**Background**

We are a young builder of dairy cup filling machines, and the first ones must reach customers this season. When a dairy changes cup diameter, the servo's home position has to move. Today a fitter loosens two sensor brackets and guesses. We need a hand-set slide that shifts the two homing sensors together.

**Goals**

- Shift both sensors by 50 mm in all, end to end in under a minute.
- Show the setting to 0.1 mm, return to a noted setting within 0.3 mm, and lock there.
- Signal "near home" from at least 25 mm ahead, and "home" itself.
- Hold against 700 N along the travel. Bear 2,800 N straight up at the middle of the moving carriage if a cup lifter jams under it.
- Survive a 100 N knock on the sensor end without touching the passing machine part.
- Anything the hand turns bears 2 N·m.

**Constraints**

- It hangs under a bracket 8 to 12 mm thick, with two holes for M12 bolts, 60 mm apart along the travel.
- The sensed machine part passes parallel to the travel, coming from the operator's end. Its face is 60.5 mm beside the bolts' line. It has two holes for M5 screws, 20 mm apart and 135 mm below the bracket. At home their middle is 4 mm from the bolts' middle, away from the operator.
- Room: 300 mm along the travel, 55 mm from the bolts' line on the side away from that part, and 230 mm below the bracket, loose leads aside.
- At most 2.5 kg, so that one person can hold it overhead.
- It sits above open cups: no grease. Expect damp, milk splashes and daily wiping.
- 24 V DC from the machine.
- 50 units a year at 600 euros each, assembled. Our maker is a small machine shop with no budget for dies or moulds and one fitter with hand tools.

**Design reasoning**

**What the machine asks of it**

In use the slide carries only two sensors and their leads. The sizing loads are accidents. A knock of 100 N acts 170 mm below the bracket, which gives 17 N·m there. The lifter's 2,800 N pushes up, and 700 N pushes along the travel. A fourth load comes from the hand, which can drive the carriage hard against its stop.

**A screw rather than a sliding scale**

The cheapest layout is a free slide with a scale and a clamp. A scale reads to about half a millimetre, and tightening the clamp nudges the setting. That misses the 0.1 mm reading.

A trapezoidal screw Tr10x2 moves 2 mm a turn, so 50 mm takes 25 turns, or 25 s at one turn a second. A hollow-shaft counter on the screw shows 2.0 a turn.

Lock, counter and knob stand in line at the operator's end. The carriage is 69 long and the end blocks stand 119 apart, which leaves 50 of travel. The whole comes to 263.5 mm.

**A rail that runs dry above open cups**

Ball rails want grease and rust when wet. Separate ground shafts need supports bored in line. The 600 euro aim settles it: a stock aluminium profile carries two 10 mm shafts at 40 mm centres and is sold hard anodised by the metre. It needs sawing and end work only. Four bearing blocks with bought acetal liners run on it without grease.

Plain liners have play, and the long arm magnifies it. A spring under each liner presses a tongue on the shaft with 40 N. Two springs a side hold the carriage against 2 × 40 × 40 / 138 = 23 N at the lower sensor. Their drag, about 30 to 60 N, keeps the nut on the flank that last drove it.

The rail's web lies under an 18 mm base plate, so the lifter's push goes straight into plate and bracket. Each liner sees 700 N. Beside its tongue and between its grooves, about 6.3 × 19.4 = 122 mm² bears on the shaft, which gives 5.7 MPa. The base plate is 6061 aluminium at 0.57 kg. In steel it would weigh 1.65 kg and break the mass limit.

**Where the thrust goes**

The acetal nut has a square waist, gripped by an aluminium yoke that sits 2 mm deep in a keyway of the carriage plate. A collar on the outer side of each end block's bush takes the screw's thrust on a flanged polymer bush, so the screw is only ever pulled.

At a stop, 2 N·m on the knob gives 2,000 / (4.5 × tan 10° + 0.1 × 5.75) = 1.5 kN, with friction of 0.1. That is the thrust I size for at the 2 N·m asked for. Carriage and collar then squeeze the same end block between them.

- Nut shoulders: 1,500 / 67 = 22 MPa, against about 60 MPa yield.
- Keyway wall, where only 3 mm a side is left beside the nut's windows: 1,500 / (2 × 3 × 1.7) = 147 MPa. This is the highest of the three, against about 275 MPa yield.
- Screw at its cross hole: 1,500 / 26 = 58 MPa, against 400.

A grub screw on a round journal could slip at this thrust. The drive collar is therefore held by a 3 mm spring pin rated at 6.3 kN in double shear. The other collar is threaded M8x1 and sets 0.1 mm of end play.

**Locking without shifting the setting**

The screw's lead angle is 4.0°, against a friction angle of 5.7° at 0.1. It locks itself, though vibration eats into that margin. A clamp on the carriage would put the lever among the cups, so the screw's journal is clamped beside the counter.

The clamp body is slit, and a bought lever draws its jaw across. The jaw moves sideways and does not turn the screw. At 3.2 N·m the M6 stud pulls 3.2 / (0.2 × 0.006) = 2.7 kN. The jaw doubles this to 5.4 kN, which holds 2 × 0.14 × 5.4 × 4 = 6 N·m. The jaw hangs on a 2.5 mm bridge. I expect up to 260 MPa there under a hard pull, still to be tested, so this one piece is 7075.

**Reaching the target**

A flat arm, 128 × 40 × 10, hangs 30 mm to the target's side. The knock bends its root with 100 × 118 = 11.8 N·m. Leaving out every hole's full width, that is 32 MPa against 275. Its two M5 screws, 5 mm from the edge it tips on, pull 11.8 / (2 × 0.005) = 1.2 kN each, or 83 MPa against at least 210.

An M18 sensor looks at a head 36 wide and reports "near home". It sits 14 mm off the target's middle, so its signal starts about 18 + 14 = 32 mm ahead. An M12 sensor looks at a blade 2 wide and gives "home". The gaps are 3.5 and 1.5 mm. The target is ferritic stainless 430, which stands wiping and is sensed like mild steel.

Straight plugs with their cable bend would crowd the 55 mm behind, so the plugs are angled and the leads hang down in free loops. The pair draws 0.43 A at most.

**Fifty a year without tooling**

At this number no die pays back. Plates, blocks, clamp, arm and knob are milled from aluminium and anodised. This asks for open pockets with corner radii and few set-ups. Collars, sleeve and screw are turned from stainless 303, and the nut from acetal rod. The target is laser cut, then its blade is milled. Counter, sensors, plugs, lever, liners, bushes and screws are bought.

The end block's bush seat and collar room are finished in one set-up, because that room also centres the flange and, through it, the clamp.

**Building it on its back**

1. The blocks go on the rail with their liners, then the springs.
2. The carriage plate follows, with screw, nut and yoke already in it. The far blocks are tightened first. The near ones float across on their dowels until they have found their shaft.
3. The end blocks go on, then the drive collar, which stands out of its block so that its pin can be driven in the open.
4. The base plate follows, and the end play is set.
5. The flange comes next, then the clamp with its lever already in, since the flange blocks a full turn of the lever. Sleeve, counter and knob follow.
6. The arm is screwed to the adapter plate from above, so the two go on together with four bolts.

In service those four bolts free arm and sensors without opening the slide.

**Check against the brief**

- Travel 50 mm: met as drawn; the tolerances must only add to it. Time: met, 25 s at one turn a second.
- Reading to 0.1 mm: met by the counter.
- Lock: to be tested, 6 N·m by the sum above.
- Return within 0.3 mm: to be tested. Backlash, end play and the yoke's two fits add to 0.3 mm if the operator comes from the wrong side, so a setting must always be approached from the same one.
- Near-home signal: met by geometry, about 32 mm ahead against 25.
- Home signal: to be tested. The gap is 1.5 mm, side play can add 0.2 mm, and I expect the blade's edge to be surely sensed up to 1.9 mm.
- 700 N along: met, as the thrust path is sized for 1.5 kN. Between the stops, four M6 screws pass it to the base plate at 700 / 80 = 9 MPa.
- 2,800 N up: met, 5.7 MPa in the liners against acetal's 60, and 1,400 × 20 / 1,150 = 24 MPa in the adapter plate.
- 100 N knock: strength met. Movement is to be tested: 0.2 / 40 × 138 = 0.7 mm of rocking at the loosest shaft fit, plus 0.2 mm of bending and up to 0.2 mm of side play, against a 1.5 mm gap.
- 2 N·m by hand: met. The knob's grub screw sees about 1 kN on its flat, or 70 MPa against at least 210, and the lever is used at 3.2 N·m.
- Room: met, with 263.5 of 300 mm along, 47 of 55 mm to the lever's tip and 193 of 230 mm down to the lower plug's end.
- Mass: met, about 2.07 of 2.5 kg with the target, by estimate.
- No grease: met. Damp and wiping: to be tested. The rail has no wipers or bellows, so dried milk must be wiped off it. I left them out for length and cost, but this stays open: the builder has yet to say whether daily wiping reaches the rail. If not, the blocks need wipers.
- Supply 24 V: met, as the sensors take 10 to 30 V.
- Bracket and sensed part: met, with M12 and M5 threads at the given places and 13 to 17 mm of bolt in the base plate.
- 600 euros and delivery this season: not costed or shown. Prices, shop hours and delivery times must be gathered before release. The stock rail, bought liners and tool-free processes serve it.

design.py (build123d, millimetres) builds the pieces and their assembly, and ends with product, the parts list, where each made piece names the folder of its shop programs. Its other words: bodies: what moves as one, the first standing still; joins: how the copies of a body hold; joints: a tree, each at 0 in the pose drawn; holds_by: the pair that keeps a setting, or hand, or load; flexible: thin and springy; stops: copies that meet at the end of a range; couples: gears, screws, belts and cables; followers: pushed along until they touch; springs: their two ends; cables: drawn only; order: each copy with the way it comes from, and how far; show: about six seconds of the product at work; stands: false if it is held, hung or bolted down; mounted: what a wall, door or bench holds; part_of: the larger machine; limbs: a latch, tab or flap that bends as part of its piece; yearly: how many are made in a year; spec: the ratings, loads, sizes and flows of such a product; tools: tool points with their payload. Part 1 of 2:

FILE: design.py
"""Hand-set lead screw slide that shifts the two homing sensors of a cup filling machine."""

import math
from collections import namedtuple

from build123d import *


# ---- Threads and holes
Thread = namedtuple("Thread", "d pitch clear")
M3, M4, M5, M6, M12 = Thread(3, 0.5, 3.4), Thread(4, 0.7, 4.5), Thread(5, 0.8, 5.5), Thread(6, 1, 6.6), Thread(12, 1.75, 13.5)
M8_FINE, M12_FINE, M18_FINE = Thread(8, 1, 9), Thread(12, 1, 12.5), Thread(18, 1, 18.5)
LEAD_IN = 0.3  # chamfer at the mouth of every seat and tapped hole
DRILL_POINT = 140
TAP_RUN_OUT = 2  # pitches of drilled hole beyond a blind thread
REAM_STOCK, REAM_RUN_OUT = 0.2, 1
M4_HEAD_BORE, M4_HEAD_SINK = 7.5, 4.2  # for ISO 4762 M4
M6_HEAD_BORE = 11  # for ISO 4762 M6
CSK_SINK = 0.1  # countersunk heads lie just under flush
PILOT_PLAY = 0.04  # comes off the spigots of flange and clamp, and off the sleeve
DOWEL_D, DOWEL_L, DOWEL_HOLE = 4, 10, 5.5  # ISO 2338 m6 in H7, half in each piece and shut in at both ends

# ---- Screws; those without a spring washer take thread locker, of low strength where they hold a setting
Screw = namedtuple("Screw", "standard thread length head_d head_h key")
MOUNTING_BOLT = Screw("ISO4762", M12, 25, 18, 12, 10)
END_BLOCK_SCREW = Screw("ISO4762", M6, 35, 10, 6, 5)
ADAPTER_BOLT = Screw("ISO4017", M6, 30, 10, 4, 10)
RAIL_SCREW = Screw("ISO4762", M6, 25, 10, 6, 5)  # tightened to 4 N m
BLOCK_SCREW = Screw("low head socket screw DIN 7984", M6, 12, 10, 4, 4)
FLANGE_SCREW, CLAMP_SCREW = Screw("ISO4762", M4, 10, 7, 4, 3), Screw("ISO4762", M4, 16, 7, 4, 3)
HOLDER_SCREW, ARM_SCREW = Screw("ISO10642", M3, 12, 6.72, 0, 2), Screw("ISO10642", M5, 20, 11.2, 0, 3)
KNOB_GRUB = Screw("ISO4026", M5, 12, 0, 0, 2.5)
PointedGrub = namedtuple("PointedGrub", "standard thread length key socket point_d point_l point_in")
SETTING_GRUB = PointedGrub("set screw with brass tip", M5, 6, 2.5, 2, 2.4, 1.2, 1.1)
HUB_GRUB = PointedGrub("set screw with brass tip", M4, 6, 2, 2.5, 1.9, 0.9, 1)  # bears on the round journal, so that zero can be set at any angle

# ---- Slide
MOUNT_Z = 183.5  # the face between base plate and end blocks; "drops" are measured down from it
AXIS_DROP = 14.5
STROKE = 50
CARRIAGE_L, CARRIAGE_W = 69, 73
SPAN = CARRIAGE_L + STROKE  # between the end blocks
BOLT_Y = 30  # the two rows of M6 screws in end blocks and carriage

# ---- Base plate
BASE_L, BASE_W, BASE_T = 160, 75, 18
BASE_TAP = 13
HOST_BOLT_X, HOST_BOLT_PITCH = -33, 60
HOST_BRACKET = 12  # the machine's bracket under the bolt heads; any from 8 to 12 seats, and leaves the tips 1 or more off the rail

# ---- End block
END_L, END_W, END_H, END_CHAMFER = 22, 74, 29, 0.5
END_HEAD_SINK = 4.8  # the screw heads stand a little proud
SPARE_X, SPARE_Y, SPARE_TAP = 5, 20, 8  # open M6 holes for accessories
FLANGE_SCREW_Y, FLANGE_SCREW_DROP = 13, 24
RELIEF_D, RELIEF_DEPTH = 6, 10  # opens the flange screws' holes from the inner face
RAIL_HEAD_SINK = 6.5
THREAD_ROOM_D, THREAD_ROOM_DEPTH = 11, 2  # takes the end of the lead screw's thread
COLLAR_ROOM_D, COLLAR_ROOM_DEPTH = 22, 12.5
KEY_HOLE_D = 6  # passes the setting collar's grub screw and its key, and goes on through the base plate

# ---- Rail: a length of the stock double-shaft profile of size 10-40, which is sold hard anodised by the metre
SHAFT_D, SHAFT_Y, SHAFT_DROP = 10, 20, 9  # shafts +0 to -0.1
WEB_T = 5
NECK_FOOT_Y, NECK_DROP = 14.2, 6.8  # the slope from the web down to each shaft
MARK_W, MARK_DEPTH = 0.8, 0.4  # centre groove
SPIGOT_SEAT, SPIGOT_SEAT_DEPTH = 10, 3
WEB_GAP = 0.2  # the web stays clear of the end blocks, so that the spigots' ends bear squarely round their screws
RAIL_TAP = 16
SPIGOT_PLAY = 0.2  # lets each end block find the screw's line before it is tightened

# ---- Bearing block and liner; y runs outward from the shaft, z toward the base plate
BLOCK_L, BLOCK_W, BLOCK_H = 29, 26, 16.5
BLOCK_DROP = 18  # the face that carries the carriage plate
BLOCK_CHAMFER, BLOCK_R = 0.5, 0.8
BLOCK_HOLE_PITCH = 16
BLOCK_DOWEL_Y = 12.5  # the dowel places the block, and the shaft in its liner lines it up
MOUTH_Y, MOUTH_Z = 0.8, 1.5  # the lips of the opening that clears the rail's neck
LINER_OD, LINER_BORE = 12, 10.1
LINER_GROOVES, LINER_GROOVE_PITCH, LINER_GROOVE_W, LINER_GROOVE_DEPTH = 9, 28, 0.9, 0.4
PIP_HOLE, PIP_D, PIP_H = 6.3, 6.2, 0.5  # keeps the liner from sliding and turning, and is the seat of its spring
TONGUE_W, TONGUE_SLIT, TONGUE_ROOT_Y = 8, 0.5, 4  # the part of the liner that carries the pip and gives toward the shaft

# ---- Liner spring: presses the tongue on the shaft with 40 N, and so draws the liner's upper lip down on it whatever the play or wear.
# The four keep the arm from rocking up to 20 N at the small sensor. Their drag, 30 to 60 N, keeps the carriage on the flank that
# the screw last drove it by, so a setting that is always approached from the same side repeats and stays.
SPRING_D, SPRING_WIRE, SPRING_COILS, SPRING_FREE, SPRING_FITTED = 6, 1, 3, 8.7, 7

# ---- Carriage plate
PLATE_T = 6
LOW_HEAD_BORE, LOW_HEAD_SINK = 10.5, 4.2  # for DIN 7984 M6
CHANNEL_W, CHANNEL_DEPTH = 10, 2.2  # clears the lead screw
WINDOW_X, WINDOW_L, WINDOW_W, WINDOW_R = 7.7, 6, 22, 2.5  # clear the nut's flanges
WAIST_ROOM_W, WAIST_ROOM_DEPTH = 14.6, 3.7
KEYWAY_L, KEYWAY_DEPTH = 34, 2  # takes the nut holder's thrust
PLATE_DOWEL_X, PLATE_DOWEL_Y = 28, 14
SPRING_SEAT_D = 6.6
FLOAT_SLOT_W, FLOAT_SLOT_L = 4.1, 4.7  # the near blocks' dowels float across, so that these blocks find their shaft

# ---- Lead screw and nut: Tr10x2 to ISO 2904, right hand
SCREW_D, LEAD, SCREW_ROOT, FLANK_ANGLE = 10, 2, 7.5, 30
NUT_BORE, NUT_ROOT, BACKLASH = 8.1, 10.5, 0.1
THREAD_L, THREAD_CHAMFER = 121, 1.4
UNDERCUT_D, UNDERCUT_L = 7.2, 3.5
JOURNAL_BORE, JOURNAL_PLAY, JOURNAL_CHAMFER = 8, 0.05, 0.5
FLAT_DEPTH, FLAT_L = 0.5, 10  # under the knob's grub screw
FINE_RELIEF_D, FINE_RELIEF_L, SETTING_ROOM = 6.5, 2, 0.5  # behind the M8x1 thread on which the idle end's collar sets the end play
NUT_D, NUT_L, NUT_AF = 20, 20, 17
WAIST_D, WAIST_AF, WAIST_L = 18, 14, 10
HOLDER_W, HOLDER_DROP, HOLDER_SCREW_Y = 28, 5.7, 11
HOLDER_PLAY, NOTCH_PLAY = 0.05, 0.4  # the nut floats across the screw
BUSH_OD, BUSH_L, BUSH_FLANGE, BUSH_T, BUSH_LEAD = 10, 5.5, 15, 1, 0.8  # sold oversize for an H7 seat, drawn as pressed in
COLLAR_D, COLLAR_L, END_PLAY = 20, 10, 0.1
WRENCH_HOLE, WRENCH_DEPTH, WRENCH_PITCH = 3, 4, 14  # for a pin wrench
DRIVE_COLLAR_D, DRIVE_COLLAR_L, CROSS_HOLE_Z = 15, 17, 14  # stands out of the end block, so that it is held and pinned in the open
CROSS_PIN_D, CROSS_PIN_L, CROSS_PIN_WALL, CROSS_PIN_TAPER, CROSS_PIN_SLOT = 3, 14, 0.6, 0.6, 0.4  # ISO 8752, in drilled holes

# ---- Flange: a cross of two bars
FLANGE_T, FLANGE_SPAN, FLANGE_BAR, FLANGE_TONGUE, FLANGE_R = 6, 60, 32, 30, 5
FLANGE_INSIDE_R = 2
FLANGE_BORE, PILOT_L = 19, 2  # the flange's spigot centres it in the end block, and its bore centres the clamp's
LARGE_HOLE_D, LARGE_HOLE_Y = 6, 22
SMALL_HOLE_D, SMALL_HOLE_Y, SMALL_HOLE_Z = 4.5, 20, 10

# ---- Clamp body and lever; z is measured from the screw's axis
CLAMP_T, CLAMP_W, HOUSING_TOP, HOUSING_BOTTOM, HOUSING_R = 15, 30, 16, -30, 2
CLAMP_BORE = 8.1  # leaves the journal 0.12 of play over its hard anodising, which bears it when the hand leans on the knob
PILOT_BORE = 16  # the spigot is a ring round the drive collar's end
SLIT_W, SLIT_TOP, SLIT_KNEE, SLIT_EXIT = 2, 12.5, -17.5, -20.5  # frees a jaw on the far side, and leaves the counter's pin both its flanks in the fixed half
CLAMP_SCREW_Y, CLAMP_SCREW_Z = -9, (10, -23.5)  # both in the fixed half
LEVER_Z = -15
LEVER_HUB_D, LEVER_HUB_L, LEVER_STUD = 14, 10.5, 30
HANDLE_L, HANDLE_W, HANDLE_T, HANDLE_R, HANDLE_LEAN = 44, 10, 8, 2, 24
HANDLE_HEEL_Y, HANDLE_HEEL_Z = -14, -6  # lower outer corner, from the hub's seat; it swings 1 clear of the flange
# The lever's hub stays on its seat while the stud draws the jaw shut on the journal. Jaw and stud then spring 55 degrees more, to 2.7 kN
# at 3.2 N m, which holds the screw with 6 N m; the handle has room for 215 in all.
LOCK_ANGLE = 110  # from open to shut

# ---- Counter, sleeve and knob
COUNTER_T, COUNTER_W, COUNTER_SLANT = 26.5, 32, 7.5
READOUT_W, READOUT_H, READOUT_DEPTH = 26, 7, 0.3  # window for the digits
COUNTER_BORE, COUNTER_SHAFT_D = 14, 17
HUB_D, HUB_L = 20, 6
PIN_D, PIN_L, PIN_Z, PIN_HOLE, PIN_HOLE_DEPTH = 6, 5, -22, 6.1, 6  # the counter's reaction pin
SLEEVE_GAP, SLEEVE_HOLE = 0.5, 4.2
KNOB_A, KNOB_L, KNOB_CHAMFER, KNOB_R, KNOB_GAP = 35, 46, 2.3, 0.5, 1
KNOB_GRIP, KNOB_BORE_DEPTH, KNOB_HOLE = 18, 19, 9

# ---- Adapter plate and arm
ADAPTER_T, ADAPTER_BOLT_X = 10, 28
WASHER_OD, WASHER_ID, WASHER_T, WASHER_SPLIT = 11.8, 6.1, 1.6, 0.5  # DIN 127 B, M6
ARM_L, ARM_W, ARM_T, ARM_R, ARM_Y = 128, 40, 10, 10, 30
ARM_SCREW_X, ARM_DOWEL_X, ARM_TAP = 14, 5, 12
POCKET_PLAY, POCKET_R = 0.8, 2.5
NOTCH_W = 6

# ---- Sensors: place on the arm, rear and sensing ends in y, nut across flats, its turn, its pocket's depth, and the turn of the lamp windows
Sensor = namedtuple("Sensor", "thread x drop rear face nut_af nut_turn pocket led_turn")
LARGE = Sensor(M18_FINE, 7, 81, 4, 49, 24, 0, 5, -30)
SMALL = Sensor(M12_FINE, -7.5, 113, 16, 51, 17, 30, 3, 30)  # its face stands 1.5 from the blade, whose narrow edge it senses to 2.4 (1.9 assured)
SENSOR_NUT_T, CAP_T, END_RING_T = 4, 1.2, 1
NECK_D, NECK_L, LED_D, LED_BACK, LED_COUNT = 10.2, 7, 2.3, 1.8, 3
SOCKET_L, SOCKET_BORE, CONTACT_D, CONTACT_L, CONTACT_CIRCLE = 7, 8.2, 1, 6, 5  # M12 A-coded, IEC 61076-2-101

# ---- Angled plug
RING_D, RING_L, GRIP_D, GRIP_FROM, GRIP_TO = 14.2, 10.2, 15, 3, 8.8
PLUG_NECK_D, PLUG_NECK_L, PLUG_HEAD_D, ELBOW = 9.2, 1.8, 13, 5.8
PLUG_COLLAR_D, PLUG_COLLAR_T = 11, 1.5
LEG_LEAN = 7.5
LEG_D, LEG_L, BOOT_D, BOOT_L, CUFF_D, CUFF_L, TIP_D, TIP_L = 10.4, 14.5, 10, 22.5, 11, 26, 6.5, 28
RIB_W, RIB_H, RIB_L, SPINE_W, SPINE_L, BEAD_W = 3.2, 0.5, 14, 4.6, 19, 1.2
CABLE_D, CABLE_L = 4.6, 36.5
CORE_D, CORE_CIRCLE, JACKET_BORE, CHAMBER_D, CHAMBER_L = 1.2, 1.8, 3.2, 6.6, 15
CORES = {135: "brown", 315: "blue", 225: "black"}  # contacts 1, 3 and 4: on the socket's face they count clockwise, with the key at 90 between 1 and 2

# ---- Target
TARGET_X, TARGET_Y, TARGET_DROP = -7, 52.5, 103
TARGET_L, TARGET_T, TARGET_HEAD_H, STEM_W = 60, 8, 28, 7
TARGET_HEAD_W, TARGET_HOLE_X, TARGET_INSIDE_R = 36, 10, 1
BLADE_W, BLADE_H, BLADE_L, BLADE_ROOT_R = 2, 5, 28, 0.5  # the narrow edge that switches the small sensor
BLADE_END_R = 2

# ---- Places that follow from the sizes
AXIS_Z = MOUNT_Z - AXIS_DROP
END_X = SPAN / 2
FLANGE_X = END_X + END_L
CLAMP_X = FLANGE_X + FLANGE_T
COUNTER_X = CLAMP_X + CLAMP_T
KNOB_X = COUNTER_X + COUNTER_T + HUB_L + KNOB_GAP
HUB_GRUB_X = COUNTER_X + COUNTER_T + HUB_L / 2
SLEEVE_X = COUNTER_X + SLEEVE_GAP
SLEEVE_L = KNOB_X - SLEEVE_X
BUSH_X = FLANGE_X - COLLAR_ROOM_DEPTH
THRUST_X = BUSH_X + BUSH_T + END_PLAY / 2
COLLAR_X, CROSS_PIN_X = THRUST_X + COLLAR_L / 2, THRUST_X + CROSS_HOLE_Z
IDLE_END, DRIVE_END = -(FLANGE_X - LEAD_IN), KNOB_X + KNOB_GRIP
JOURNAL_D = JOURNAL_BORE - JOURNAL_PLAY
FLAT_R = JOURNAL_D / 2 - FLAT_DEPTH
KNOB_GRUB_X = KNOB_X + KNOB_HOLE
JOURNAL_END = SETTING_ROOM - BUSH_X - BUSH_T
FINE_END = JOURNAL_END - FINE_RELIEF_L
RAIL_X, SPIGOT_L = END_X - WEB_GAP, SPIGOT_SEAT_DEPTH + WEB_GAP
BLOCK_X = (CARRIAGE_L - BLOCK_L) / 2
BLOCK_OUT, BLOCK_FOOT = CARRIAGE_W / 2 - SHAFT_Y, SHAFT_DROP - BLOCK_DROP
PLATE_Z = MOUNT_Z - BLOCK_DROP
ADAPTER_Z = PLATE_Z - PLATE_T
ARM_Z = ADAPTER_Z - ADAPTER_T
PIP_Z = MOUNT_Z - SHAFT_DROP - LINER_OD / 2 - PIP_H
SPRING_Z = PIP_Z - SPRING_FITTED
SPRING_SEAT_DEPTH = PLATE_Z - SPRING_Z
HOLDER_T = WAIST_L - HOLDER_PLAY
HOLDER_FOOT, HOLDER_TOP = AXIS_DROP - BLOCK_DROP - KEYWAY_DEPTH, AXIS_DROP - HOLDER_DROP
NOTCH_AF = WAIST_AF + NOTCH_PLAY
LEVER_AT = (CLAMP_X + CLAMP_T / 2, -CLAMP_W / 2, AXIS_Z + LEVER_Z)
BRIDGE_Z = (SLIT_TOP + SLIT_W / 2 + HOUSING_TOP) / 2
JAW_ANGLE = math.degrees((CLAMP_BORE - JOURNAL_D) / BRIDGE_Z)
ELBOW_Z = -(NECK_L + RING_L + PLUG_NECK_L + ELBOW)

UP, DOWN, RIGHT, LEFT, FAR, NEAR = (0, 0, 1), (0, 0, -1), (1, 0, 0), (-1, 0, 0), (0, 1, 0), (0, -1, 0)
SIDES = (-1, 1)
ON_BASE, HANGING = (Align.CENTER, Align.CENTER, Align.MIN), (Align.CENTER, Align.CENTER, Align.MAX)

# ---- Hole patterns, each in its piece's own coordinates
BASE_HOLES = [(i * (END_X + END_L / 2), j * BOLT_Y, 0) for i in SIDES for j in SIDES]
HOST_HOLES = [(HOST_BOLT_X + k * HOST_BOLT_PITCH, 0, BASE_T) for k in range(2)]
BASE_KEY_HOLE = [(-COLLAR_X, 0, BASE_T)]
END_BORE = [(0, 0, -AXIS_DROP)]
END_RAIL_HOLES = [(0, j * SHAFT_Y, -SHAFT_DROP) for j in SIDES]
END_FLANGE_HOLES = [(0, j * FLANGE_SCREW_Y, -FLANGE_SCREW_DROP) for j in SIDES]
END_MOUNT_HOLES = [(END_L / 2, j * BOLT_Y, -END_H) for j in SIDES]
END_SPARE_HOLES = [(SPARE_X, j * SPARE_Y, -END_H) for j in SIDES]
END_KEY_HOLE = [(COLLAR_X - END_X, 0, 0)]
BLOCK_HOLES = [(i * BLOCK_HOLE_PITCH / 2, BOLT_Y - SHAFT_Y, BLOCK_FOOT) for i in SIDES]
BLOCK_DOWEL, BLOCK_PIP = [(0, BLOCK_DOWEL_Y, BLOCK_FOOT)], [(0, 0, BLOCK_FOOT)]
CORNER_HOLES = [(i * ADAPTER_BOLT_X, j * BOLT_Y, 0) for i in SIDES for j in SIDES]
PLATE_BLOCK_HOLES = [(i * (ADAPTER_BOLT_X - BLOCK_HOLE_PITCH), j * BOLT_Y, -PLATE_T) for i in SIDES for j in SIDES]
PLATE_HOLDER_HOLES = [(0, j * HOLDER_SCREW_Y, -PLATE_T) for j in SIDES]
PLATE_DOWELS = [(i * PLATE_DOWEL_X, i * PLATE_DOWEL_Y, 0) for i in SIDES]
FLOAT_SLOTS, DATUM_HOLES = ([(i * BLOCK_X, j * (SHAFT_Y + BLOCK_DOWEL_Y), 0) for i in SIDES] for j in SIDES)
SPRING_SEATS = [(i * BLOCK_X, j * SHAFT_Y, 0) for i in SIDES for j in SIDES]
HOLDER_HOLES = [(0, j * HOLDER_SCREW_Y, HOLDER_FOOT) for j in SIDES]
JOURNAL_CROSS_HOLE, COLLAR_CROSS_HOLE = [(JOURNAL_D / 2, 0, CROSS_PIN_X)], [(DRIVE_COLLAR_D / 2, 0, CROSS_HOLE_Z)]
COLLAR_GRUB_HOLE = [(COLLAR_D / 2, 0, 0)]
WRENCH_HOLES = [(0, j * WRENCH_PITCH / 2, COLLAR_L / 2) for j in SIDES]
ARM_SCREWS = [(i * ARM_SCREW_X, 0, 0) for i in SIDES]
ARM_DOWELS = [(i * ARM_DOWEL_X, 0, 0) for i in SIDES]
FLANGE_LARGE_HOLES = [(FLANGE_T, j * LARGE_HOLE_Y, 0) for j in SIDES]
FLANGE_SMALL_HOLES = [(FLANGE_T, j * SMALL_HOLE_Y, k * SMALL_HOLE_Z) for j in SIDES for k in SIDES]
FLANGE_SCREWS = [(FLANGE_T, j * FLANGE_SCREW_Y, AXIS_DROP - FLANGE_SCREW_DROP) for j in SIDES]
CLAMP_SCREWS = [(CLAMP_T, CLAMP_SCREW_Y, z) for z in CLAMP_SCREW_Z]
CLAMP_STUD = [(CLAMP_T / 2, -CLAMP_W / 2, LEVER_Z)]
CLAMP_STUD_CLEAR = CLAMP_W / 2
SLIT_PATH = [(0, SLIT_TOP), (0, SLIT_KNEE), (SLIT_KNEE - SLIT_EXIT, SLIT_EXIT), (CLAMP_W / 2 + SLIT_W, SLIT_EXIT)]
JAW_BOX = [(-PILOT_L - 1, 0.45 * SLIT_W, SLIT_EXIT + 0.45 * SLIT_W), (CLAMP_T + 1, CLAMP_W, HOUSING_TOP + 1)]  # all that the slit frees
TARGET_HOLES = [(i * TARGET_HOLE_X, -TARGET_HEAD_H / 2, TARGET_T) for i in SIDES]

# ---- Outlines, as corners with their radii
FLANGE_HALF = [(FLANGE_TONGUE / 2, -FLANGE_SPAN / 2, FLANGE_R), (FLANGE_TONGUE / 2, -FLANGE_BAR / 2, FLANGE_INSIDE_R), (FLANGE_SPAN / 2, -FLANGE_BAR / 2, FLANGE_R),
               (FLANGE_SPAN / 2, FLANGE_BAR / 2, FLANGE_R), (FLANGE_TONGUE / 2, FLANGE_BAR / 2, FLANGE_INSIDE_R), (FLANGE_TONGUE / 2, FLANGE_SPAN / 2, FLANGE_R)]
KNOB_FLAT = KNOB_A - 2 * KNOB_CHAMFER
KNOB_HALF = [(KNOB_FLAT / 2, -KNOB_A / 2, KNOB_R), (KNOB_A / 2, -KNOB_FLAT / 2, KNOB_R), (KNOB_A / 2, KNOB_FLAT / 2, KNOB_R), (KNOB_FLAT / 2, KNOB_A / 2, KNOB_R)]
TARGET_HALF = [(STEM_W / 2, -TARGET_L, 0), (STEM_W / 2, -TARGET_HEAD_H, TARGET_INSIDE_R), (TARGET_HEAD_W / 2, -TARGET_HEAD_H, 0), (TARGET_HEAD_W / 2, 0, 0)]
ARM_HALF = [(ARM_W / 2, -ARM_L, ARM_R), (ARM_W / 2, 0, 0)]
FLANGE_OUTLINE, KNOB_OUTLINE, TARGET_OUTLINE, ARM_OUTLINE = (half + [(-u, v, r) for u, v, r in reversed(half)]
                                                             for half in (FLANGE_HALF, KNOB_HALF, TARGET_HALF, ARM_HALF))


# ---- Features that many pieces share
def moved(points, x=None, y=None, z=None):
    """The same pattern on another face."""
    return [tuple(old if new is None else new for old, new in zip(p, (x, y, z))) for p in points]


def facing(way, points):
    """Places for holes in a face that looks that way."""
    return Locations(*[Plane(p, z_dir=way).location for p in points])


def point_length(d):
    return d / 2 / math.tan(math.radians(DRILL_POINT / 2))


def drilled(d, depth):
    """A blind hole that ends in the drill's point."""
    Hole(d / 2, depth)
    with Locations((0, 0, -depth)):
        Cone(0, d / 2, point_length(d), align=HANGING, mode=Mode.SUBTRACT)


def seat(d, depth):
    """A hole with a lead-in."""
    CounterSinkHole(d / 2, d / 2 + LEAD_IN, depth, 90)


def lead_in(d):
    Cone(d / 2, d / 2 + LEAD_IN, LEAD_IN, align=HANGING, mode=Mode.SUBTRACT)


def tapped(thread, depth):
    drilled(thread.d - thread.pitch, depth + TAP_RUN_OUT * thread.pitch)
    seat(thread.d, depth)


def reamed(d, depth):
    drilled(d - REAM_STOCK, depth + REAM_RUN_OUT)
    seat(d, depth)


def rounded(corners, plane):
    """A sketch from corners (u, v, radius)."""
    with BuildSketch(plane) as sketch:
        Polygon(*[c[:2] for c in corners], align=None)
        for u, v, r in corners:
            if r:
                fillet(sketch.vertices().sort_by_distance((u, v, 0))[0], r)
    return sketch.sketch


def half_section(points):
    """A sketch of (radius, z) points, to be revolved about z."""
    with BuildSketch(Plane.XZ) as sketch:
        with BuildLine():
            Polyline(*points, close=True)
        make_face()
    return sketch.sketch


def ring_section(bore, d, z0, z1):
    """Half section of a ring with all four edges broken."""
    a, b, c = bore / 2, d / 2, LEAD_IN
    return half_section([(a + c, z0), (b - c, z0), (b, z0 + c), (b, z1 - c), (b - c, z1), (a + c, z1), (a, z1 - c), (a, z0 + c)])


def hexagon(af, z=0):
    with BuildSketch(Plane.XY.offset(z)) as sketch:
        RegularPolygon(af / 2, 6, major_radius=False)
    return sketch.sketch


def groove_width(d, inside=False):
    """Width of the trapezoidal groove at a diameter, in the screw or in the nut."""
    flare = (d - (SCREW_D - LEAD / 2)) * math.tan(math.radians(FLANK_ANGLE / 2))
    return LEAD / 2 + BACKLASH - flare if inside else LEAD / 2 + flare


def groove_turn(root, mouth, inside=False):
    """One turn of the trapezoidal groove, starting on +x at z = 0."""
    a, b = groove_width(root, inside) / 2, groove_width(mouth, inside) / 2
    section = half_section([(root / 2, -a), (mouth / 2, -b), (mouth / 2, b), (root / 2, a)])
    with BuildPart() as turn:
        with BuildLine() as path:
            Helix(LEAD, LEAD, root / 2)
        sweep(section, path.line, is_frenet=True)
    return turn.part


# ---- Made pieces
def make_base_plate():
    with BuildPart() as plate:
        Box(BASE_L, BASE_W, BASE_T, align=ON_BASE)
        with facing(DOWN, BASE_HOLES):
            tapped(M6, BASE_TAP)
        with facing(UP, HOST_HOLES):
            seat(M12.d, BASE_T)
        with facing(UP, BASE_KEY_HOLE):
            seat(KEY_HOLE_D, BASE_T)
    return plate.part


def make_end_block():
    """x runs outward from the inner face, z = 0 is the mounting face."""
    with BuildPart() as block:
        Box(END_L, END_W, END_H, align=(Align.MIN, Align.CENTER, Align.MAX))
        chamfer(block.edges().group_by(Axis.Z)[0], END_CHAMFER)
        with facing(LEFT, END_BORE):
            Hole(BUSH_OD / 2, END_L)  # H7
            seat(THREAD_ROOM_D, THREAD_ROOM_DEPTH)
        with facing(RIGHT, moved(END_BORE, x=END_L)):
            seat(COLLAR_ROOM_D, COLLAR_ROOM_DEPTH)
        with facing(RIGHT, moved(END_BORE, x=END_L - COLLAR_ROOM_DEPTH)):
            lead_in(BUSH_OD)
        with facing(LEFT, END_RAIL_HOLES):
            seat(SPIGOT_SEAT, SPIGOT_SEAT_DEPTH)
        with facing(RIGHT, moved(END_RAIL_HOLES, x=END_L)):
            CounterBoreHole(M6.clear / 2, M6_HEAD_BORE / 2, RAIL_HEAD_SINK, END_L)
        with facing(LEFT, END_FLANGE_HOLES):
            drilled(RELIEF_D, RELIEF_DEPTH)
        with facing(RIGHT, moved(END_FLANGE_HOLES, x=END_L)):
            seat(M4.d, END_L - RELIEF_DEPTH)
        with facing(DOWN, END_MOUNT_HOLES):
            CounterBoreHole(M6.clear / 2, M6_HEAD_BORE / 2, END_HEAD_SINK, END_H)
        with facing(DOWN, END_SPARE_HOLES):
            tapped(M6, SPARE_TAP)
        with facing(UP, END_KEY_HOLE):
            Hole(KEY_HOLE_D / 2, AXIS_DROP)
    return block.part


def rail_section():
    """The extruded profile in y and z: two bored shafts on a web."""
    neck_y = SHAFT_Y - math.sqrt((SHAFT_D / 2) ** 2 - (SHAFT_DROP - NECK_DROP) ** 2)
    with BuildSketch(Plane.YZ) as section:
        with BuildLine():
            Polyline((0, 0), (SHAFT_Y, 0), (SHAFT_Y, -SHAFT_DROP), (neck_y, -NECK_DROP), (NECK_FOOT_Y, -WEB_T),
                     (MARK_W / 2, -WEB_T), (0, MARK_DEPTH - WEB_T), close=True)
        make_face()
        with Locations((SHAFT_Y, -SHAFT_DROP)):
            Circle(SHAFT_D / 2)
            Circle((M6.d - M6.pitch) / 2, mode=Mode.SUBTRACT)
        mirror(about=Plane.YZ)
    return section.sketch


def make_rail():
    with BuildPart() as rail:
        extrude(rail_section(), amount=RAIL_X, both=True)
        for way, i in ((LEFT, -1), (RIGHT, 1)):
            with facing(way, moved(END_RAIL_HOLES, x=i * RAIL_X)):
                Cylinder((SPIGOT_SEAT - SPIGOT_PLAY) / 2, SPIGOT_L, align=ON_BASE)
            chamfer(rail.edges().group_by(Axis.X)[0 if i < 0 else -1], LEAD_IN)
            with facing(way, moved(END_RAIL_HOLES, x=i * (RAIL_X + SPIGOT_L))):
                seat(M6.d, RAIL_TAP)
    return rail.part


def cut_mouth():
    """The opening of a bearing block and of its liner."""
    with Locations((0, MOUTH_Y, MOUTH_Z)):
        Box(2 * BLOCK_L, BLOCK_W, BLOCK_H, align=(Align.CENTER, Align.MAX, Align.MIN), mode=Mode.SUBTRACT)


def make_bearing_block():
    with BuildPart() as block:
        with BuildSketch(Plane.YZ):
            with Locations((BLOCK_OUT - BLOCK_W / 2, BLOCK_FOOT + BLOCK_H / 2)):
                RectangleRounded(BLOCK_W, BLOCK_H, BLOCK_R)
        extrude(amount=BLOCK_L / 2, both=True)
        chamfer(block.faces().filter_by(Axis.X).edges(), BLOCK_CHAMFER)
        for way, i in ((LEFT, -1), (RIGHT, 1)):
            with facing(way, [(i * BLOCK_L / 2, 0, 0)]):
                seat(LINER_OD, BLOCK_L / 2)  # H7
        cut_mouth()
        with facing(DOWN, BLOCK_HOLES):
            seat(M6.d, BLOCK_H)
        with facing(DOWN, BLOCK_PIP):
            seat(PIP_HOLE, -BLOCK_FOOT)
        with facing(DOWN, BLOCK_DOWEL):
            reamed(DOWEL_D, DOWEL_HOLE)
    return block.part


def make_liner_spring():
    with BuildPart() as spring:
        with BuildSketch():
            Circle(SPRING_D / 2)
            Circle(SPRING_D / 2 - SPRING_WIRE, mode=Mode.SUBTRACT)
        extrude(amount=SPRING_FITTED)
    return spring.part


def make_carriage_plate():
    """z = 0 is the face that lies on the bearing blocks."""
    with BuildPart() as plate:
        Box(CARRIAGE_L, CARRIAGE_W, PLATE_T, align=HANGING)
        Box(CARRIAGE_L, CHANNEL_W, CHANNEL_DEPTH, align=HANGING, mode=Mode.SUBTRACT)
        Box(2 * WINDOW_X, WAIST_ROOM_W, WAIST_ROOM_DEPTH, align=HANGING, mode=Mode.SUBTRACT)
        with BuildSketch():
            RectangleRounded(WAIST_L, KEYWAY_L, WINDOW_R)
        extrude(amount=-KEYWAY_DEPTH, mode=Mode.SUBTRACT)
        with BuildSketch():
            with GridLocations(2 * WINDOW_X, 0, 2, 1):
                RectangleRounded(WINDOW_L, WINDOW_W, WINDOW_R)
            with Locations(*FLOAT_SLOTS):
                SlotOverall(FLOAT_SLOT_L, FLOAT_SLOT_W, rotation=90)
        extrude(amount=-PLATE_T, mode=Mode.SUBTRACT)
        with facing(UP, FLOAT_SLOTS):
            Cone(0, FLOAT_SLOT_L / 2 + LEAD_IN, FLOAT_SLOT_L / 2 + LEAD_IN, align=HANGING, mode=Mode.SUBTRACT)
        with facing(UP, DATUM_HOLES):
            seat(DOWEL_D, PLATE_T)  # H7
        with facing(UP, SPRING_SEATS):
            seat(SPRING_SEAT_D, SPRING_SEAT_DEPTH)
        with facing(UP, CORNER_HOLES):
            Hole(M6.clear / 2, PLATE_T)
        with facing(DOWN, PLATE_BLOCK_HOLES):
            CounterBoreHole(M6.clear / 2, LOW_HEAD_BORE / 2, LOW_HEAD_SINK, PLATE_T)
        with facing(DOWN, PLATE_HOLDER_HOLES):
            CounterSinkHole(M3.clear / 2, HOLDER_SCREW.head_d / 2 + CSK_SINK, PLATE_T, 90)
        with facing(DOWN, moved(PLATE_DOWELS, z=-PLATE_T)):
            seat(DOWEL_D, PLATE_T)  # H7
    return plate.part


def make_lead_screw():
    """z runs toward the knob from the middle of the slide; the flat and the cross hole look along +x."""
    r, t, u, c = JOURNAL_D / 2, THREAD_L / 2, UNDERCUT_D / 2, JOURNAL_CHAMFER
    fine, relief = M8_FINE.d / 2, FINE_RELIEF_D / 2

    def shoulder(i):
        return [(SCREW_D / 2, i * (t - THREAD_CHAMFER)), (u, i * t), (u, i * (t + UNDERCUT_L - (r - u))), (r, i * (t + UNDERCUT_L))]

    idle = [(0, IDLE_END), (fine - c, IDLE_END), (fine, IDLE_END + c), (fine, FINE_END), (relief, FINE_END), (relief, JOURNAL_END), (r, JOURNAL_END)]
    drive = [(r, DRIVE_END - c), (r - c, DRIVE_END), (0, DRIVE_END)]
    turns = math.ceil(t / LEAD)
    with BuildPart() as screw:
        revolve(half_section(idle + shoulder(-1)[::-1] + shoulder(1) + drive), Axis.Z)
        with Locations((FLAT_R, 0, KNOB_GRUB_X)):
            Box(r, JOURNAL_D, FLAT_L, align=(Align.MIN, Align.CENTER, Align.CENTER), mode=Mode.SUBTRACT)
        with facing(RIGHT, JOURNAL_CROSS_HOLE):
            seat(CROSS_PIN_D, JOURNAL_D + 1)
        with Locations(*[(0, 0, k * LEAD) for k in range(-turns, turns)]):
            add(groove_turn(SCREW_ROOT, SCREW_D + 0.2), mode=Mode.SUBTRACT)
    return screw.part


def make_lead_nut():
    """z is the screw's axis; the flanges' flats look along x."""
    r, b, h, w, c = NUT_D / 2, NUT_BORE / 2, NUT_L / 2, WAIST_L / 2, THREAD_CHAMFER
    half = [(b, h - c), (b + c, h), (r - LEAD_IN, h), (r, h - LEAD_IN), (r, w), (WAIST_D / 2, w)]
    turns = math.ceil(h / LEAD)
    with BuildPart() as nut:
        revolve(half_section(half + [(x, -z) for x, z in reversed(half)]), Axis.Z)
        Box(NUT_AF, 2 * NUT_D, NUT_L, mode=Mode.INTERSECT)
        with BuildSketch():
            Circle(NUT_D)
            Rectangle(WAIST_AF, WAIST_AF, mode=Mode.SUBTRACT)
        extrude(amount=w, both=True, mode=Mode.SUBTRACT)
        with Locations(*[(0, 0, (k + 0.5) * LEAD) for k in range(-turns - 1, turns)]):
            add(groove_turn(NUT_ROOT, NUT_BORE - 0.2, inside=True), mode=Mode.SUBTRACT)
    return nut.part


def make_nut_holder():
    """A yoke over the nut's square waist; the origin lies on the screw's axis."""
    with BuildPart() as holder:
        with Locations((0, 0, HOLDER_FOOT)):
            Box(HOLDER_T, HOLDER_W, HOLDER_TOP - HOLDER_FOOT, align=ON_BASE)
        chamfer(holder.edges().group_by(Axis.Z)[0], LEAD_IN)
        Box(WAIST_L, NOTCH_AF, NOTCH_AF, mode=Mode.SUBTRACT)
        with facing(DOWN, HOLDER_HOLES):
            seat(M3.d, HOLDER_TOP - HOLDER_FOOT)
    return holder.part


def make_drive_collar():
    """z = 0 is the face that bears on the bush."""
    with BuildPart() as collar:
        revolve(ring_section(JOURNAL_BORE, DRIVE_COLLAR_D, 0, DRIVE_COLLAR_L), Axis.Z)
        with facing(RIGHT, COLLAR_CROSS_HOLE):
            seat(CROSS_PIN_D, DRIVE_COLLAR_D + 1)
    return collar.part


def make_setting_collar():
    """Threaded M8x1; z points out of the end block's open face."""
    with BuildPart() as collar:
        revolve(ring_section(M8_FINE.d, COLLAR_D, -COLLAR_L / 2, COLLAR_L / 2), Axis.Z)
        with facing(RIGHT, COLLAR_GRUB_HOLE):
            Hole(M5.d / 2, COLLAR_D / 2)
        with facing(UP, WRENCH_HOLES):
            drilled(WRENCH_HOLE, WRENCH_DEPTH)
    return collar.part


def make_flange():
    """x = 0 lies on the end block."""
    with BuildPart() as flange:
        extrude(rounded(FLANGE_OUTLINE, Plane.YZ), amount=FLANGE_T)
        with facing(LEFT, [(0, 0, 0)]):
            Cylinder((COLLAR_ROOM_D - PILOT_PLAY) / 2, PILOT_L, align=ON_BASE)
        chamfer(flange.edges().group_by(Axis.X)[0], LEAD_IN)
        with facing(RIGHT, [(FLANGE_T, 0, 0)]):
            seat(FLANGE_BORE, FLANGE_T + PILOT_L)  # H7
        with facing(RIGHT, FLANGE_LARGE_HOLES):
            Hole(LARGE_HOLE_D / 2, FLANGE_T)
        with facing(RIGHT, FLANGE_SMALL_HOLES):
            Hole(SMALL_HOLE_D / 2, FLANGE_T)
        with facing(RIGHT, FLANGE_SCREWS):
            CounterBoreHole(M4.clear / 2, M4_HEAD_BORE / 2, M4_HEAD_SINK, FLANGE_T)
        with facing(RIGHT, moved(CLAMP_SCREWS, x=FLANGE_T)):
            seat(M4.d, FLANGE_T)
    return flange.part


def make_clamp_body():
    """x = 0 lies on the flange. The jaw hangs on a thin bridge above the bore; the lever's stud crosses the slit and draws it onto the journal."""
    with BuildPart() as clamp:
        with Locations((0, 0, HOUSING_BOTTOM)):
            Box(CLAMP_T, CLAMP_W, HOUSING_TOP - HOUSING_BOTTOM, align=(Align.MIN, Align.CENTER, Align.MIN))
        fillet(clamp.edges(), HOUSING_R)
        with facing(LEFT, [(0, 0, 0)]):
            Cylinder((FLANGE_BORE - PILOT_PLAY) / 2, PILOT_L, align=ON_BASE)
        chamfer(clamp.edges().group_by(Axis.X)[0], LEAD_IN)
        with facing(LEFT, [(-PILOT_L, 0, 0)]):
            Hole(PILOT_BORE / 2, PILOT_L)
        for way, x in ((LEFT, 0), (RIGHT, CLAMP_T)):
            with facing(way, [(x, 0, 0)]):
                seat(CLAMP_BORE, CLAMP_T / 2)  # H7
        with facing(RIGHT, CLAMP_SCREWS):
            CounterBoreHole(M4.clear / 2, M4_HEAD_BORE / 2, M4_HEAD_SINK, CLAMP_T)
        with facing(RIGHT, [(CLAMP_T, 0, PIN_Z)]):
            drilled(PIN_HOLE, PIN_HOLE_DEPTH)
            lead_in(PIN_HOLE)
        with facing(NEAR, CLAMP_STUD):
            Hole(M6.d / 2, CLAMP_W)
            seat(M6.clear, CLAMP_STUD_CLEAR)
        with BuildSketch(Plane.YZ.offset(-PILOT_L)):
            for a, b in zip(SLIT_PATH, SLIT_PATH[1:]):
                SlotCenterPoint(((a[0] + b[0]) / 2, (a[1] + b[1]) / 2), b, SLIT_W)
        extrude(amount=PILOT_L + CLAMP_T, mode=Mode.SUBTRACT)
    return clamp.part


def make_sleeve():
    """Fills the counter's 14 mm bore, and is the shoulder that the knob stops on."""
    with BuildPart() as sleeve:
        revolve(ring_section(JOURNAL_BORE, COUNTER_BORE - PILOT_PLAY, 0, SLEEVE_L), Axis.Z)
        with facing(RIGHT, [(COUNTER_BORE / 2, 0, HUB_GRUB_X - SLEEVE_X)]):
            Hole(SLEEVE_HOLE / 2, COUNTER_BORE / 2)
    return sleeve.part


def make_knob():
    with BuildPart() as knob:
        extrude(rounded(KNOB_OUTLINE, Plane.XY), amount=KNOB_L)
        with facing(DOWN, [(0, 0, 0)]):
            reamed(JOURNAL_BORE, KNOB_BORE_DEPTH)
        with facing(RIGHT, [(KNOB_A / 2, 0, KNOB_HOLE)]):
            seat(M5.d, KNOB_A / 2)
    return knob.part


def make_adapter_plate():
    """z = 0 lies on the carriage plate."""
    with BuildPart() as plate:
        Box(CARRIAGE_L, CARRIAGE_W, ADAPTER_T, align=HANGING)
        with facing(UP, CORNER_HOLES):
            Hole(M6.clear / 2, ADAPTER_T)
        with facing(UP, moved(ARM_SCREWS, y=ARM_Y)):
            CounterSinkHole(M5.clear / 2, ARM_SCREW.head_d / 2 + CSK_SINK, ADAPTER_T, 90)
        with facing(UP, PLATE_DOWELS):
            reamed(DOWEL_D, DOWEL_HOLE)
        with facing(DOWN, moved(ARM_DOWELS, y=ARM_Y, z=-ADAPTER_T)):
            reamed(DOWEL_D, DOWEL_HOLE)
    return plate.part


def nut_pocket(sensor):
    reach = (sensor.nut_af + POCKET_PLAY) / math.sqrt(3)
    turns = [math.radians(sensor.nut_turn + 60 * k) for k in range(6)]
    return [(sensor.x + reach * math.cos(a), -sensor.drop + reach * math.sin(a), POCKET_R) for a in turns]


def make_arm():
    """The origin is the middle of the end that butts against the adapter plate."""
    rear = Plane.XZ.offset(-ARM_T / 2)
    with BuildPart() as arm:
        extrude(rounded(ARM_OUTLINE, rear), amount=ARM_T)
        for sensor in (LARGE, SMALL):
            with facing(NEAR, [(sensor.x, -ARM_T / 2, -sensor.drop)]):
                seat(sensor.thread.clear, ARM_T)
            extrude(rounded(nut_pocket(sensor), rear), amount=sensor.pocket, mode=Mode.SUBTRACT)
        with BuildSketch(rear):
            with Locations((ARM_W / 2, -LARGE.drop)):
                Rectangle(NOTCH_W, NOTCH_W)
        extrude(amount=LARGE.pocket, mode=Mode.SUBTRACT)
        with facing(UP, ARM_SCREWS):
            tapped(M5, ARM_TAP)
        with facing(UP, ARM_DOWELS):
            reamed(DOWEL_D, DOWEL_HOLE)
    return arm.part


def make_target():
    """Lies flat, with the face toward the sensors on top and the stem along -y."""
    with BuildPart() as rebate:
        with BuildSketch(Plane.XY.offset(TARGET_T - BLADE_H)):
            RectangleRounded(STEM_W, 2 * BLADE_L, BLADE_END_R)
        extrude(amount=BLADE_H)
        fillet(rebate.edges().group_by(Axis.Z)[0], BLADE_ROOT_R)
    with BuildPart() as target:
        extrude(rounded(TARGET_OUTLINE, Plane.XY), amount=TARGET_T)
        with Locations(*[(i * (BLADE_W + STEM_W) / 2, -TARGET_L) for i in SIDES]):
            add(rebate.part, mode=Mode.SUBTRACT)
        with facing(UP, TARGET_HOLES):
            seat(M5.d, TARGET_T)  # for the machine's screws
    return target.part


# ---- Bought pieces
def shank(size, top=0):
    r, c = size.thread.d / 2, size.thread.d / 10
    return [(0, -size.length), (r - c, -size.length), (r, c - size.length), (r, top)]


def make_cap_screw(size):
    r, h, mouth = size.head_d / 2, size.head_h, 0.6 * size.key
    with BuildPart() as screw:
        revolve(half_section(shank(size) + [(r, 0), (r, h), (0, h)]), Axis.Z)
        fillet(screw.edges().group_by(Axis.Z)[-1], size.thread.d / 8)
        with Locations((0, 0, h)):
            Cone(0, mouth, mouth / 2, align=HANGING, mode=Mode.SUBTRACT)
        extrude(hexagon(size.key, h), amount=-0.55 * h, mode=Mode.SUBTRACT)
    return screw.part


def make_countersunk_screw(size):
    with BuildPart() as screw:
        revolve(half_section(shank(size, (size.thread.d - size.head_d) / 2) + [(size.head_d / 2, 0), (0, 0)]), Axis.Z)
        extrude(hexagon(size.key), amount=-0.4 * size.thread.d, mode=Mode.SUBTRACT)
    return screw.part


def make_grub_screw(size):
    with BuildPart() as screw:
        revolve(half_section(shank(size) + [(0, 0)]), Axis.Z)
        extrude(hexagon(size.key), amount=-0.4 * size.length, mode=Mode.SUBTRACT)
    return screw.part


def make_pointed_grub_screw(size):
    """The origin is the end of the brass tip, which is a piece of its own and leaves a hole here."""
    r, p, c, root, top = size.thread.d / 2, size.point_d / 2, 0.6 * size.thread.pitch, size.point_l, size.length
    end = root + size.point_in
    with BuildPart() as screw:
        revolve(half_section([(0, end), (p, end), (p, root), (r - c, root), (r, root + c), (r, top - c), (r - c, top), (0, top)]), Axis.Z)
        extrude(hexagon(size.key, top), amount=-size.socket, mode=Mode.SUBTRACT)
    return screw.part


def make_brass_tip(size):
    with BuildPart() as tip:
        Cylinder(size.point_d / 2, size.point_l + size.point_in, align=ON_BASE)
        chamfer(tip.edges().sort_by(Axis.Z)[0], 0.08 * size.point_d)
    return tip.part


def chamfered_hexagon(af, height, angle, bore=0):
    """Half section that turns the corners off a hexagon."""
    corner = 0.6 * af
    rise = (corner - 0.49 * af) * math.tan(math.radians(angle))
    return [(bore / 2, 0), (0.49 * af, 0), (corner, rise), (corner, height - rise), (0.49 * af, height), (bore / 2, height)]


def make_hexagon_bolt(size):
    with BuildPart() as bolt:
        revolve(half_section(chamfered_hexagon(size.key, size.head_h, 30)), Axis.Z)
        extrude(hexagon(size.key), amount=size.head_h, mode=Mode.INTERSECT)
        revolve(half_section(shank(size) + [(0, 0)]), Axis.Z)
    return bolt.part


def make_spring_washer():
    with BuildPart() as washer:
        with BuildSketch():
            Circle(WASHER_OD / 2)
            Circle(WASHER_ID / 2, mode=Mode.SUBTRACT)
            Rectangle(WASHER_OD, WASHER_SPLIT, align=(Align.MIN, Align.CENTER), mode=Mode.SUBTRACT)
        extrude(amount=WASHER_T)
    return washer.part


def make_dowel():
    with BuildPart() as dowel:
        Cylinder(DOWEL_D / 2, DOWEL_L, align=ON_BASE)
        chamfer(dowel.edges().filter_by(GeomType.CIRCLE), DOWEL_D / 10)
    return dowel.part


def make_cross_pin():
    """The slot looks along +x, in the line of the thrust."""
    with BuildPart() as pin:
        Cylinder(CROSS_PIN_D / 2, CROSS_PIN_L)
        chamfer(pin.edges().filter_by(GeomType.CIRCLE), CROSS_PIN_TAPER, CROSS_PIN_WALL / 2)
        Cylinder(CROSS_PIN_D / 2 - CROSS_PIN_WALL, CROSS_PIN_L, mode=Mode.SUBTRACT)
        Box(CROSS_PIN_D, CROSS_PIN_SLOT, CROSS_PIN_L, align=(Align.MIN, Align.CENTER, Align.CENTER), mode=Mode.SUBTRACT)
    return pin.part


def make_bush():
    a, b, foot = JOURNAL_BORE / 2, BUSH_OD / 2, BUSH_T - BUSH_L
    with BuildPart() as bush:
        revolve(half_section([(a, foot), (b - BUSH_LEAD / 2, foot), (b, foot + BUSH_LEAD), (b, 0), (BUSH_FLANGE / 2, 0), (BUSH_FLANGE / 2, BUSH_T),
                              (a + LEAD_IN, BUSH_T), (a, BUSH_T - LEAD_IN)]), Axis.Z)
    return bush.part


def make_liner():
    """The pip's inner face lies on the shaft; the liner stands centred, with the play that the spring takes up left at its lip"""
    with BuildPart() as pip:
        with Locations((0, 0, -LINER_OD / 2 - PIP_H)):
            Cylinder(PIP_D / 2, LINER_OD / 2, align=ON_BASE)
        chamfer(pip.edges().group_by(Axis.Z)[0], LEAD_IN)
        Cylinder(SHAFT_D / 2, BLOCK_L, rotation=(0, 90, 0), mode=Mode.SUBTRACT)
    with BuildPart() as liner:
        with BuildSketch(Plane.YZ):
            Circle(LINER_OD / 2)
            Circle(LINER_BORE / 2, mode=Mode.SUBTRACT)
            sweep_angle = LINER_GROOVES * LINER_GROOVE_PITCH
            with PolarLocations(LINER_BORE / 2, LINER_GROOVES, -45 - (sweep_angle - LINER_GROOVE_PITCH) / 2, sweep_angle):
                Rectangle(2 * LINER_GROOVE_DEPTH, LINER_GROOVE_W, mode=Mode.SUBTRACT)
        extrude(amount=BLOCK_L / 2 - LEAD_IN, both=True)
        cut_mouth()
        with Locations(*[(i * (TONGUE_W + TONGUE_SLIT) / 2, TONGUE_ROOT_Y, MOUTH_Z) for i in SIDES]):
            Box(TONGUE_SLIT, LINER_OD, LINER_OD, align=(Align.CENTER, Align.MAX, Align.MAX), mode=Mode.SUBTRACT)
        add(pip.part)
    return liner.part


def make_lever():
    """The origin is the middle of the hub's seat; the stud points along +y, the handle up."""
    heel = Plane((0, HANDLE_HEEL_Y, HANDLE_HEEL_Z)).rotated((HANDLE_LEAN, 0, 0))
    with BuildPart() as handle:
        with Locations(heel):
            Box(HANDLE_W, HANDLE_T, HANDLE_L, align=(Align.CENTER, Align.MIN, Align.MIN))
        fillet(handle.edges(), HANDLE_R)
    with BuildPart() as lever:
        with facing(NEAR, [(0, 0, 0)]):
            Cylinder(LEVER_HUB_D / 2, LEVER_HUB_L, align=ON_BASE)
        fillet(lever.edges().group_by(Axis.Y)[0], HANDLE_R)
        add(handle.part)
        with facing(FAR, [(0, 0, 0)]):
            Cylinder(M6.d / 2, LEVER_STUD, align=ON_BASE)
        chamfer(lever.edges().group_by(Axis.Y)[-1], M6.pitch / 2)
    return lever.part

def make_counter_case():
    """x = 0 lies on the clamp body; the digits are read on the slanted face."""
    side = [(0, HOUSING_BOTTOM, 0), (COUNTER_T - COUNTER_SLANT, HOUSING_BOTTOM, 0), (COUNTER_T, HOUSING_BOTTOM + COUNTER_SLANT, 0),
            (COUNTER_T, HOUSING_TOP, 0), (0, HOUSING_TOP, 0)]
    slant = Plane((COUNTER_T - COUNTER_SLANT / 2, 0, HOUSING_BOTTOM + COUNTER_SLANT / 2), x_dir=FAR, z_dir=(1, 0, -1))
    with BuildPart() as case:
        extrude(rounded(side, Plane.XZ), amount=COUNTER_W / 2, both=True)
        fillet(case.edges(), HOUSING_R)
        with BuildSketch(slant):
            Rectangle(READOUT_W, READOUT_H)
        extrude(amount=-READOUT_DEPTH, mode=Mode.SUBTRACT)
        with facing(LEFT, [(0, 0, 0)]):
            Hole((COUNTER_SHAFT_D + END_PLAY) / 2, COUNTER_T)
        with facing(LEFT, [(0, 0, PIN_Z)]):
            Cylinder(PIN_D / 2, PIN_L, align=ON_BASE)
        chamfer(case.edges().group_by(Axis.X)[0], LEAD_IN)
    return case.part


def make_counter_hub():
    a, b, front = COUNTER_BORE / 2, COUNTER_SHAFT_D / 2, COUNTER_T + END_PLAY
    with BuildPart() as hub:
        revolve(half_section([(a, SLEEVE_GAP), (b, SLEEVE_GAP), (b, front), (HUB_D / 2, front), (HUB_D / 2, COUNTER_T + HUB_L), (a, COUNTER_T + HUB_L)]), Axis.Z)
        with facing(RIGHT, [(HUB_D / 2, 0, HUB_GRUB_X - COUNTER_X)]):
            Hole(M4.d / 2, HUB_D / 2)
    return hub.part


# A sensor's parts and its plug share one origin: the middle of the barrel's rear end, with z toward the target.
def make_sensor_barrel(sensor):
    with BuildPart() as barrel:
        with Locations((0, 0, END_RING_T)):
            Cylinder(sensor.thread.d / 2, sensor.face - sensor.rear - END_RING_T - CAP_T, align=ON_BASE)
    return barrel.part


def make_sensor_cap(sensor):
    """The polyamide face over the coil."""
    with BuildPart() as cap:
        with Locations((0, 0, sensor.face - sensor.rear)):
            Cylinder(sensor.thread.d / 2 - sensor.thread.pitch / 2, CAP_T, align=HANGING)
        chamfer(cap.edges().group_by(Axis.Z)[-1], LEAD_IN)
    return cap.part


def make_sensor_connector(sensor):
    """The end piece with its lamp windows and the M12 plug's pins."""
    r, end = sensor.thread.d / 2, -NECK_L - SOCKET_L
    with BuildPart() as connector:
        revolve(half_section([(0, END_RING_T), (r, END_RING_T), (r - END_RING_T / 2, 0), (NECK_D / 2, 0), (NECK_D / 2, -NECK_L), (M12_FINE.d / 2, -NECK_L),
                              (M12_FINE.d / 2, end), (SOCKET_BORE / 2, end), (SOCKET_BORE / 2, -NECK_L), (0, -NECK_L)]), Axis.Z)
        with Locations((0, 0, -NECK_L)):
            with PolarLocations(CONTACT_CIRCLE / 2, 4, 45):
                Cylinder(CONTACT_D / 2, CONTACT_L, align=HANGING)
            with Locations((0, SOCKET_BORE / 2)):
                Cylinder(CONTACT_D / 2, SOCKET_L, align=HANGING)  # coding key
        with Locations((0, 0, -LED_BACK)):
            with PolarLocations(NECK_D / 2, LED_COUNT, sensor.led_turn):
                Cylinder(LED_D / 2, LED_D / 2, rotation=(0, 90, 0), mode=Mode.SUBTRACT)
    return connector.part


def make_sensor_nut(sensor):
    with BuildPart() as nut:
        revolve(half_section(chamfered_hexagon(sensor.nut_af, SENSOR_NUT_T, 15, sensor.thread.d)), Axis.Z)
        extrude(hexagon(sensor.nut_af), amount=SENSOR_NUT_T, mode=Mode.INTERSECT)
    return nut.part


def make_coupling_ring():
    a, g, z, lip = RING_D / 2, GRIP_D / 2, -NECK_L, -NECK_L - SOCKET_L - PLUG_COLLAR_T
    b, bore = M12_FINE.d / 2, (PLUG_NECK_D + END_PLAY) / 2
    with BuildPart() as ring:
        revolve(half_section([(b, z), (a, z), (a, z - GRIP_FROM), (g, z - GRIP_FROM), (g, z - GRIP_TO), (a, z - GRIP_TO), (a, z - RING_L),
                              (bore, z - RING_L), (bore, lip), (b, lip)]), Axis.Z)
    return ring.part


LEG = Plane((0, 0, ELBOW_Z), x_dir=RIGHT, z_dir=(0, math.cos(math.radians(LEG_LEAN)), -math.sin(math.radians(LEG_LEAN))))


def make_plug_body():
    """Moulded elbow with the jacket of its lead; the leg hangs along +y and leans away from the arm."""
    end, neck, back, insert = -NECK_L - SOCKET_L, ELBOW_Z + ELBOW, LEG_D / 2 + 0.2, SOCKET_BORE / 2 - 0.1
    with BuildPart() as leg:
        revolve(half_section([(0, 0), (LEG_D / 2, 0), (LEG_D / 2, LEG_L), (BOOT_D / 2, LEG_L), (BOOT_D / 2, BOOT_L), (CUFF_D / 2, BOOT_L), (CUFF_D / 2, CUFF_L),
                              (TIP_D / 2, TIP_L), (CABLE_D / 2, TIP_L), (CABLE_D / 2, CABLE_L), (0, CABLE_L)]), Axis.Z)
        with Locations((0, 0, RIB_L)):
            Box(LEG_D + 2 * RIB_H, RIB_W, RIB_L - RIB_W, align=HANGING)
            Box(RIB_W, LEG_D + 2 * RIB_H, RIB_L - RIB_W, align=HANGING)
        with Locations((0, back - 1, RIB_L - 1)):
            Box(SPINE_W, 1 + RIB_H, SPINE_L, align=(Align.CENTER, Align.MIN, Align.MAX))
            Box(BEAD_W, 1 + 2 * RIB_H, SPINE_L + RIB_H, align=(Align.CENTER, Align.MIN, Align.MAX))
    with BuildPart() as plug:
        with Locations((0, 0, neck)):
            Cylinder(PLUG_HEAD_D / 2, 3 * ELBOW, align=HANGING)
            with Locations((0, -PLUG_HEAD_D / 2)):
                Box(BEAD_W, 2 * RIB_H, 3 * ELBOW, align=HANGING)
                Box(SPINE_W, RIB_H, 3 * ELBOW, align=HANGING)
        split(bisect_by=Plane(LEG.origin + LEG.y_dir * back, z_dir=LEG.y_dir), keep=Keep.BOTTOM)
        revolve(half_section([(0, neck), (PLUG_NECK_D / 2, neck), (PLUG_NECK_D / 2, end - PLUG_COLLAR_T), (PLUG_COLLAR_D / 2, end - PLUG_COLLAR_T),
                              (PLUG_COLLAR_D / 2, end), (insert, end), (insert, -NECK_L - RIB_H), (0, -NECK_L - RIB_H)]), Axis.Z)
        with Locations((0, 0, -NECK_L)):
            with PolarLocations(CONTACT_CIRCLE / 2, 4, 45):
                Cylinder(CONTACT_D / 2, CONTACT_L, align=HANGING, mode=Mode.SUBTRACT)
            with Locations((0, SOCKET_BORE / 2)):
                Cylinder(0.6 * CONTACT_D, SOCKET_L, align=HANGING, mode=Mode.SUBTRACT)  # coding groove
        with Locations(LEG):
            add(leg.part)
            Cylinder(JACKET_BORE / 2, CABLE_L, align=ON_BASE, mode=Mode.SUBTRACT)
            Cylinder(CHAMBER_D / 2 - 0.1, CHAMBER_L, align=ON_BASE, mode=Mode.SUBTRACT)
        with Locations((0, 0, -NECK_L - CONTACT_L)):
            Cylinder(CHAMBER_D / 2, CHAMBER_L, align=HANGING, mode=Mode.SUBTRACT)
    return plug.part


# ---- Placing
def at(point, way=UP):
    """Turns a piece's z that way; x stays along the slide, or points up where z lies along it."""
    return Plane(point, x_dir=UP if way[0] else RIGHT, z_dir=way).location


def on_axis(x, way=RIGHT):
    return at((x, 0, AXIS_Z), way)


def over_axis(x, radius):
    return at((x, 0, AXIS_Z + radius))


def on_sensor(sensor, y):
    return at((sensor.x, y, ARM_Z - sensor.drop), FAR)


def core(sensor, angle, colour):
    """One wire of a sensor's lead, from its pin through the elbow to where the machine's wiring takes over."""
    plug = Plane(on_sensor(sensor, sensor.rear))
    leg = Plane(plug.location * LEG.location)
    c, s = math.cos(math.radians(angle)), math.sin(math.radians(angle))
    pin = [plug.from_local_coords((c * CONTACT_CIRCLE / 2, s * CONTACT_CIRCLE / 2, z)) for z in (-NECK_L - CONTACT_L, ELBOW_Z + ELBOW)]
    jacket = [leg.from_local_coords((c * CORE_CIRCLE / 2, -s * CORE_CIRCLE / 2, z)) for z in (RIB_L - ELBOW, CABLE_L)]
    return {"d": CORE_D, "finish": f"{colour} plastic",
            "through": [["carriage", tuple(p), NEAR] for p in pin] + [["carriage", tuple(p), tuple(leg.z_dir)] for p in jacket]}


if __name__ == "__main__":
    end_block, block, liner, spring, bush = make_end_block(), make_bearing_block(), make_liner(), make_liner_spring(), make_bush()
    dowel, washer, adapter_bolt = make_dowel(), make_spring_washer(), make_hexagon_bolt(ADAPTER_BOLT)
    holder_screw, arm_screw = make_countersunk_screw(HOLDER_SCREW), make_countersunk_screw(ARM_SCREW)
    large_nut, small_nut, plug, ring = make_sensor_nut(LARGE), make_sensor_nut(SMALL), make_plug_body(), make_coupling_ring()
    ends = [Location((i * END_X, 0, MOUNT_Z), (0, 0, 90 - 90 * i)) for i in SIDES]
    blocks = [Location((i * BLOCK_X, j * SHAFT_Y, MOUNT_Z - SHAFT_DROP), (0, 0, 90 - 90 * j)) for i in SIDES for j in SIDES]
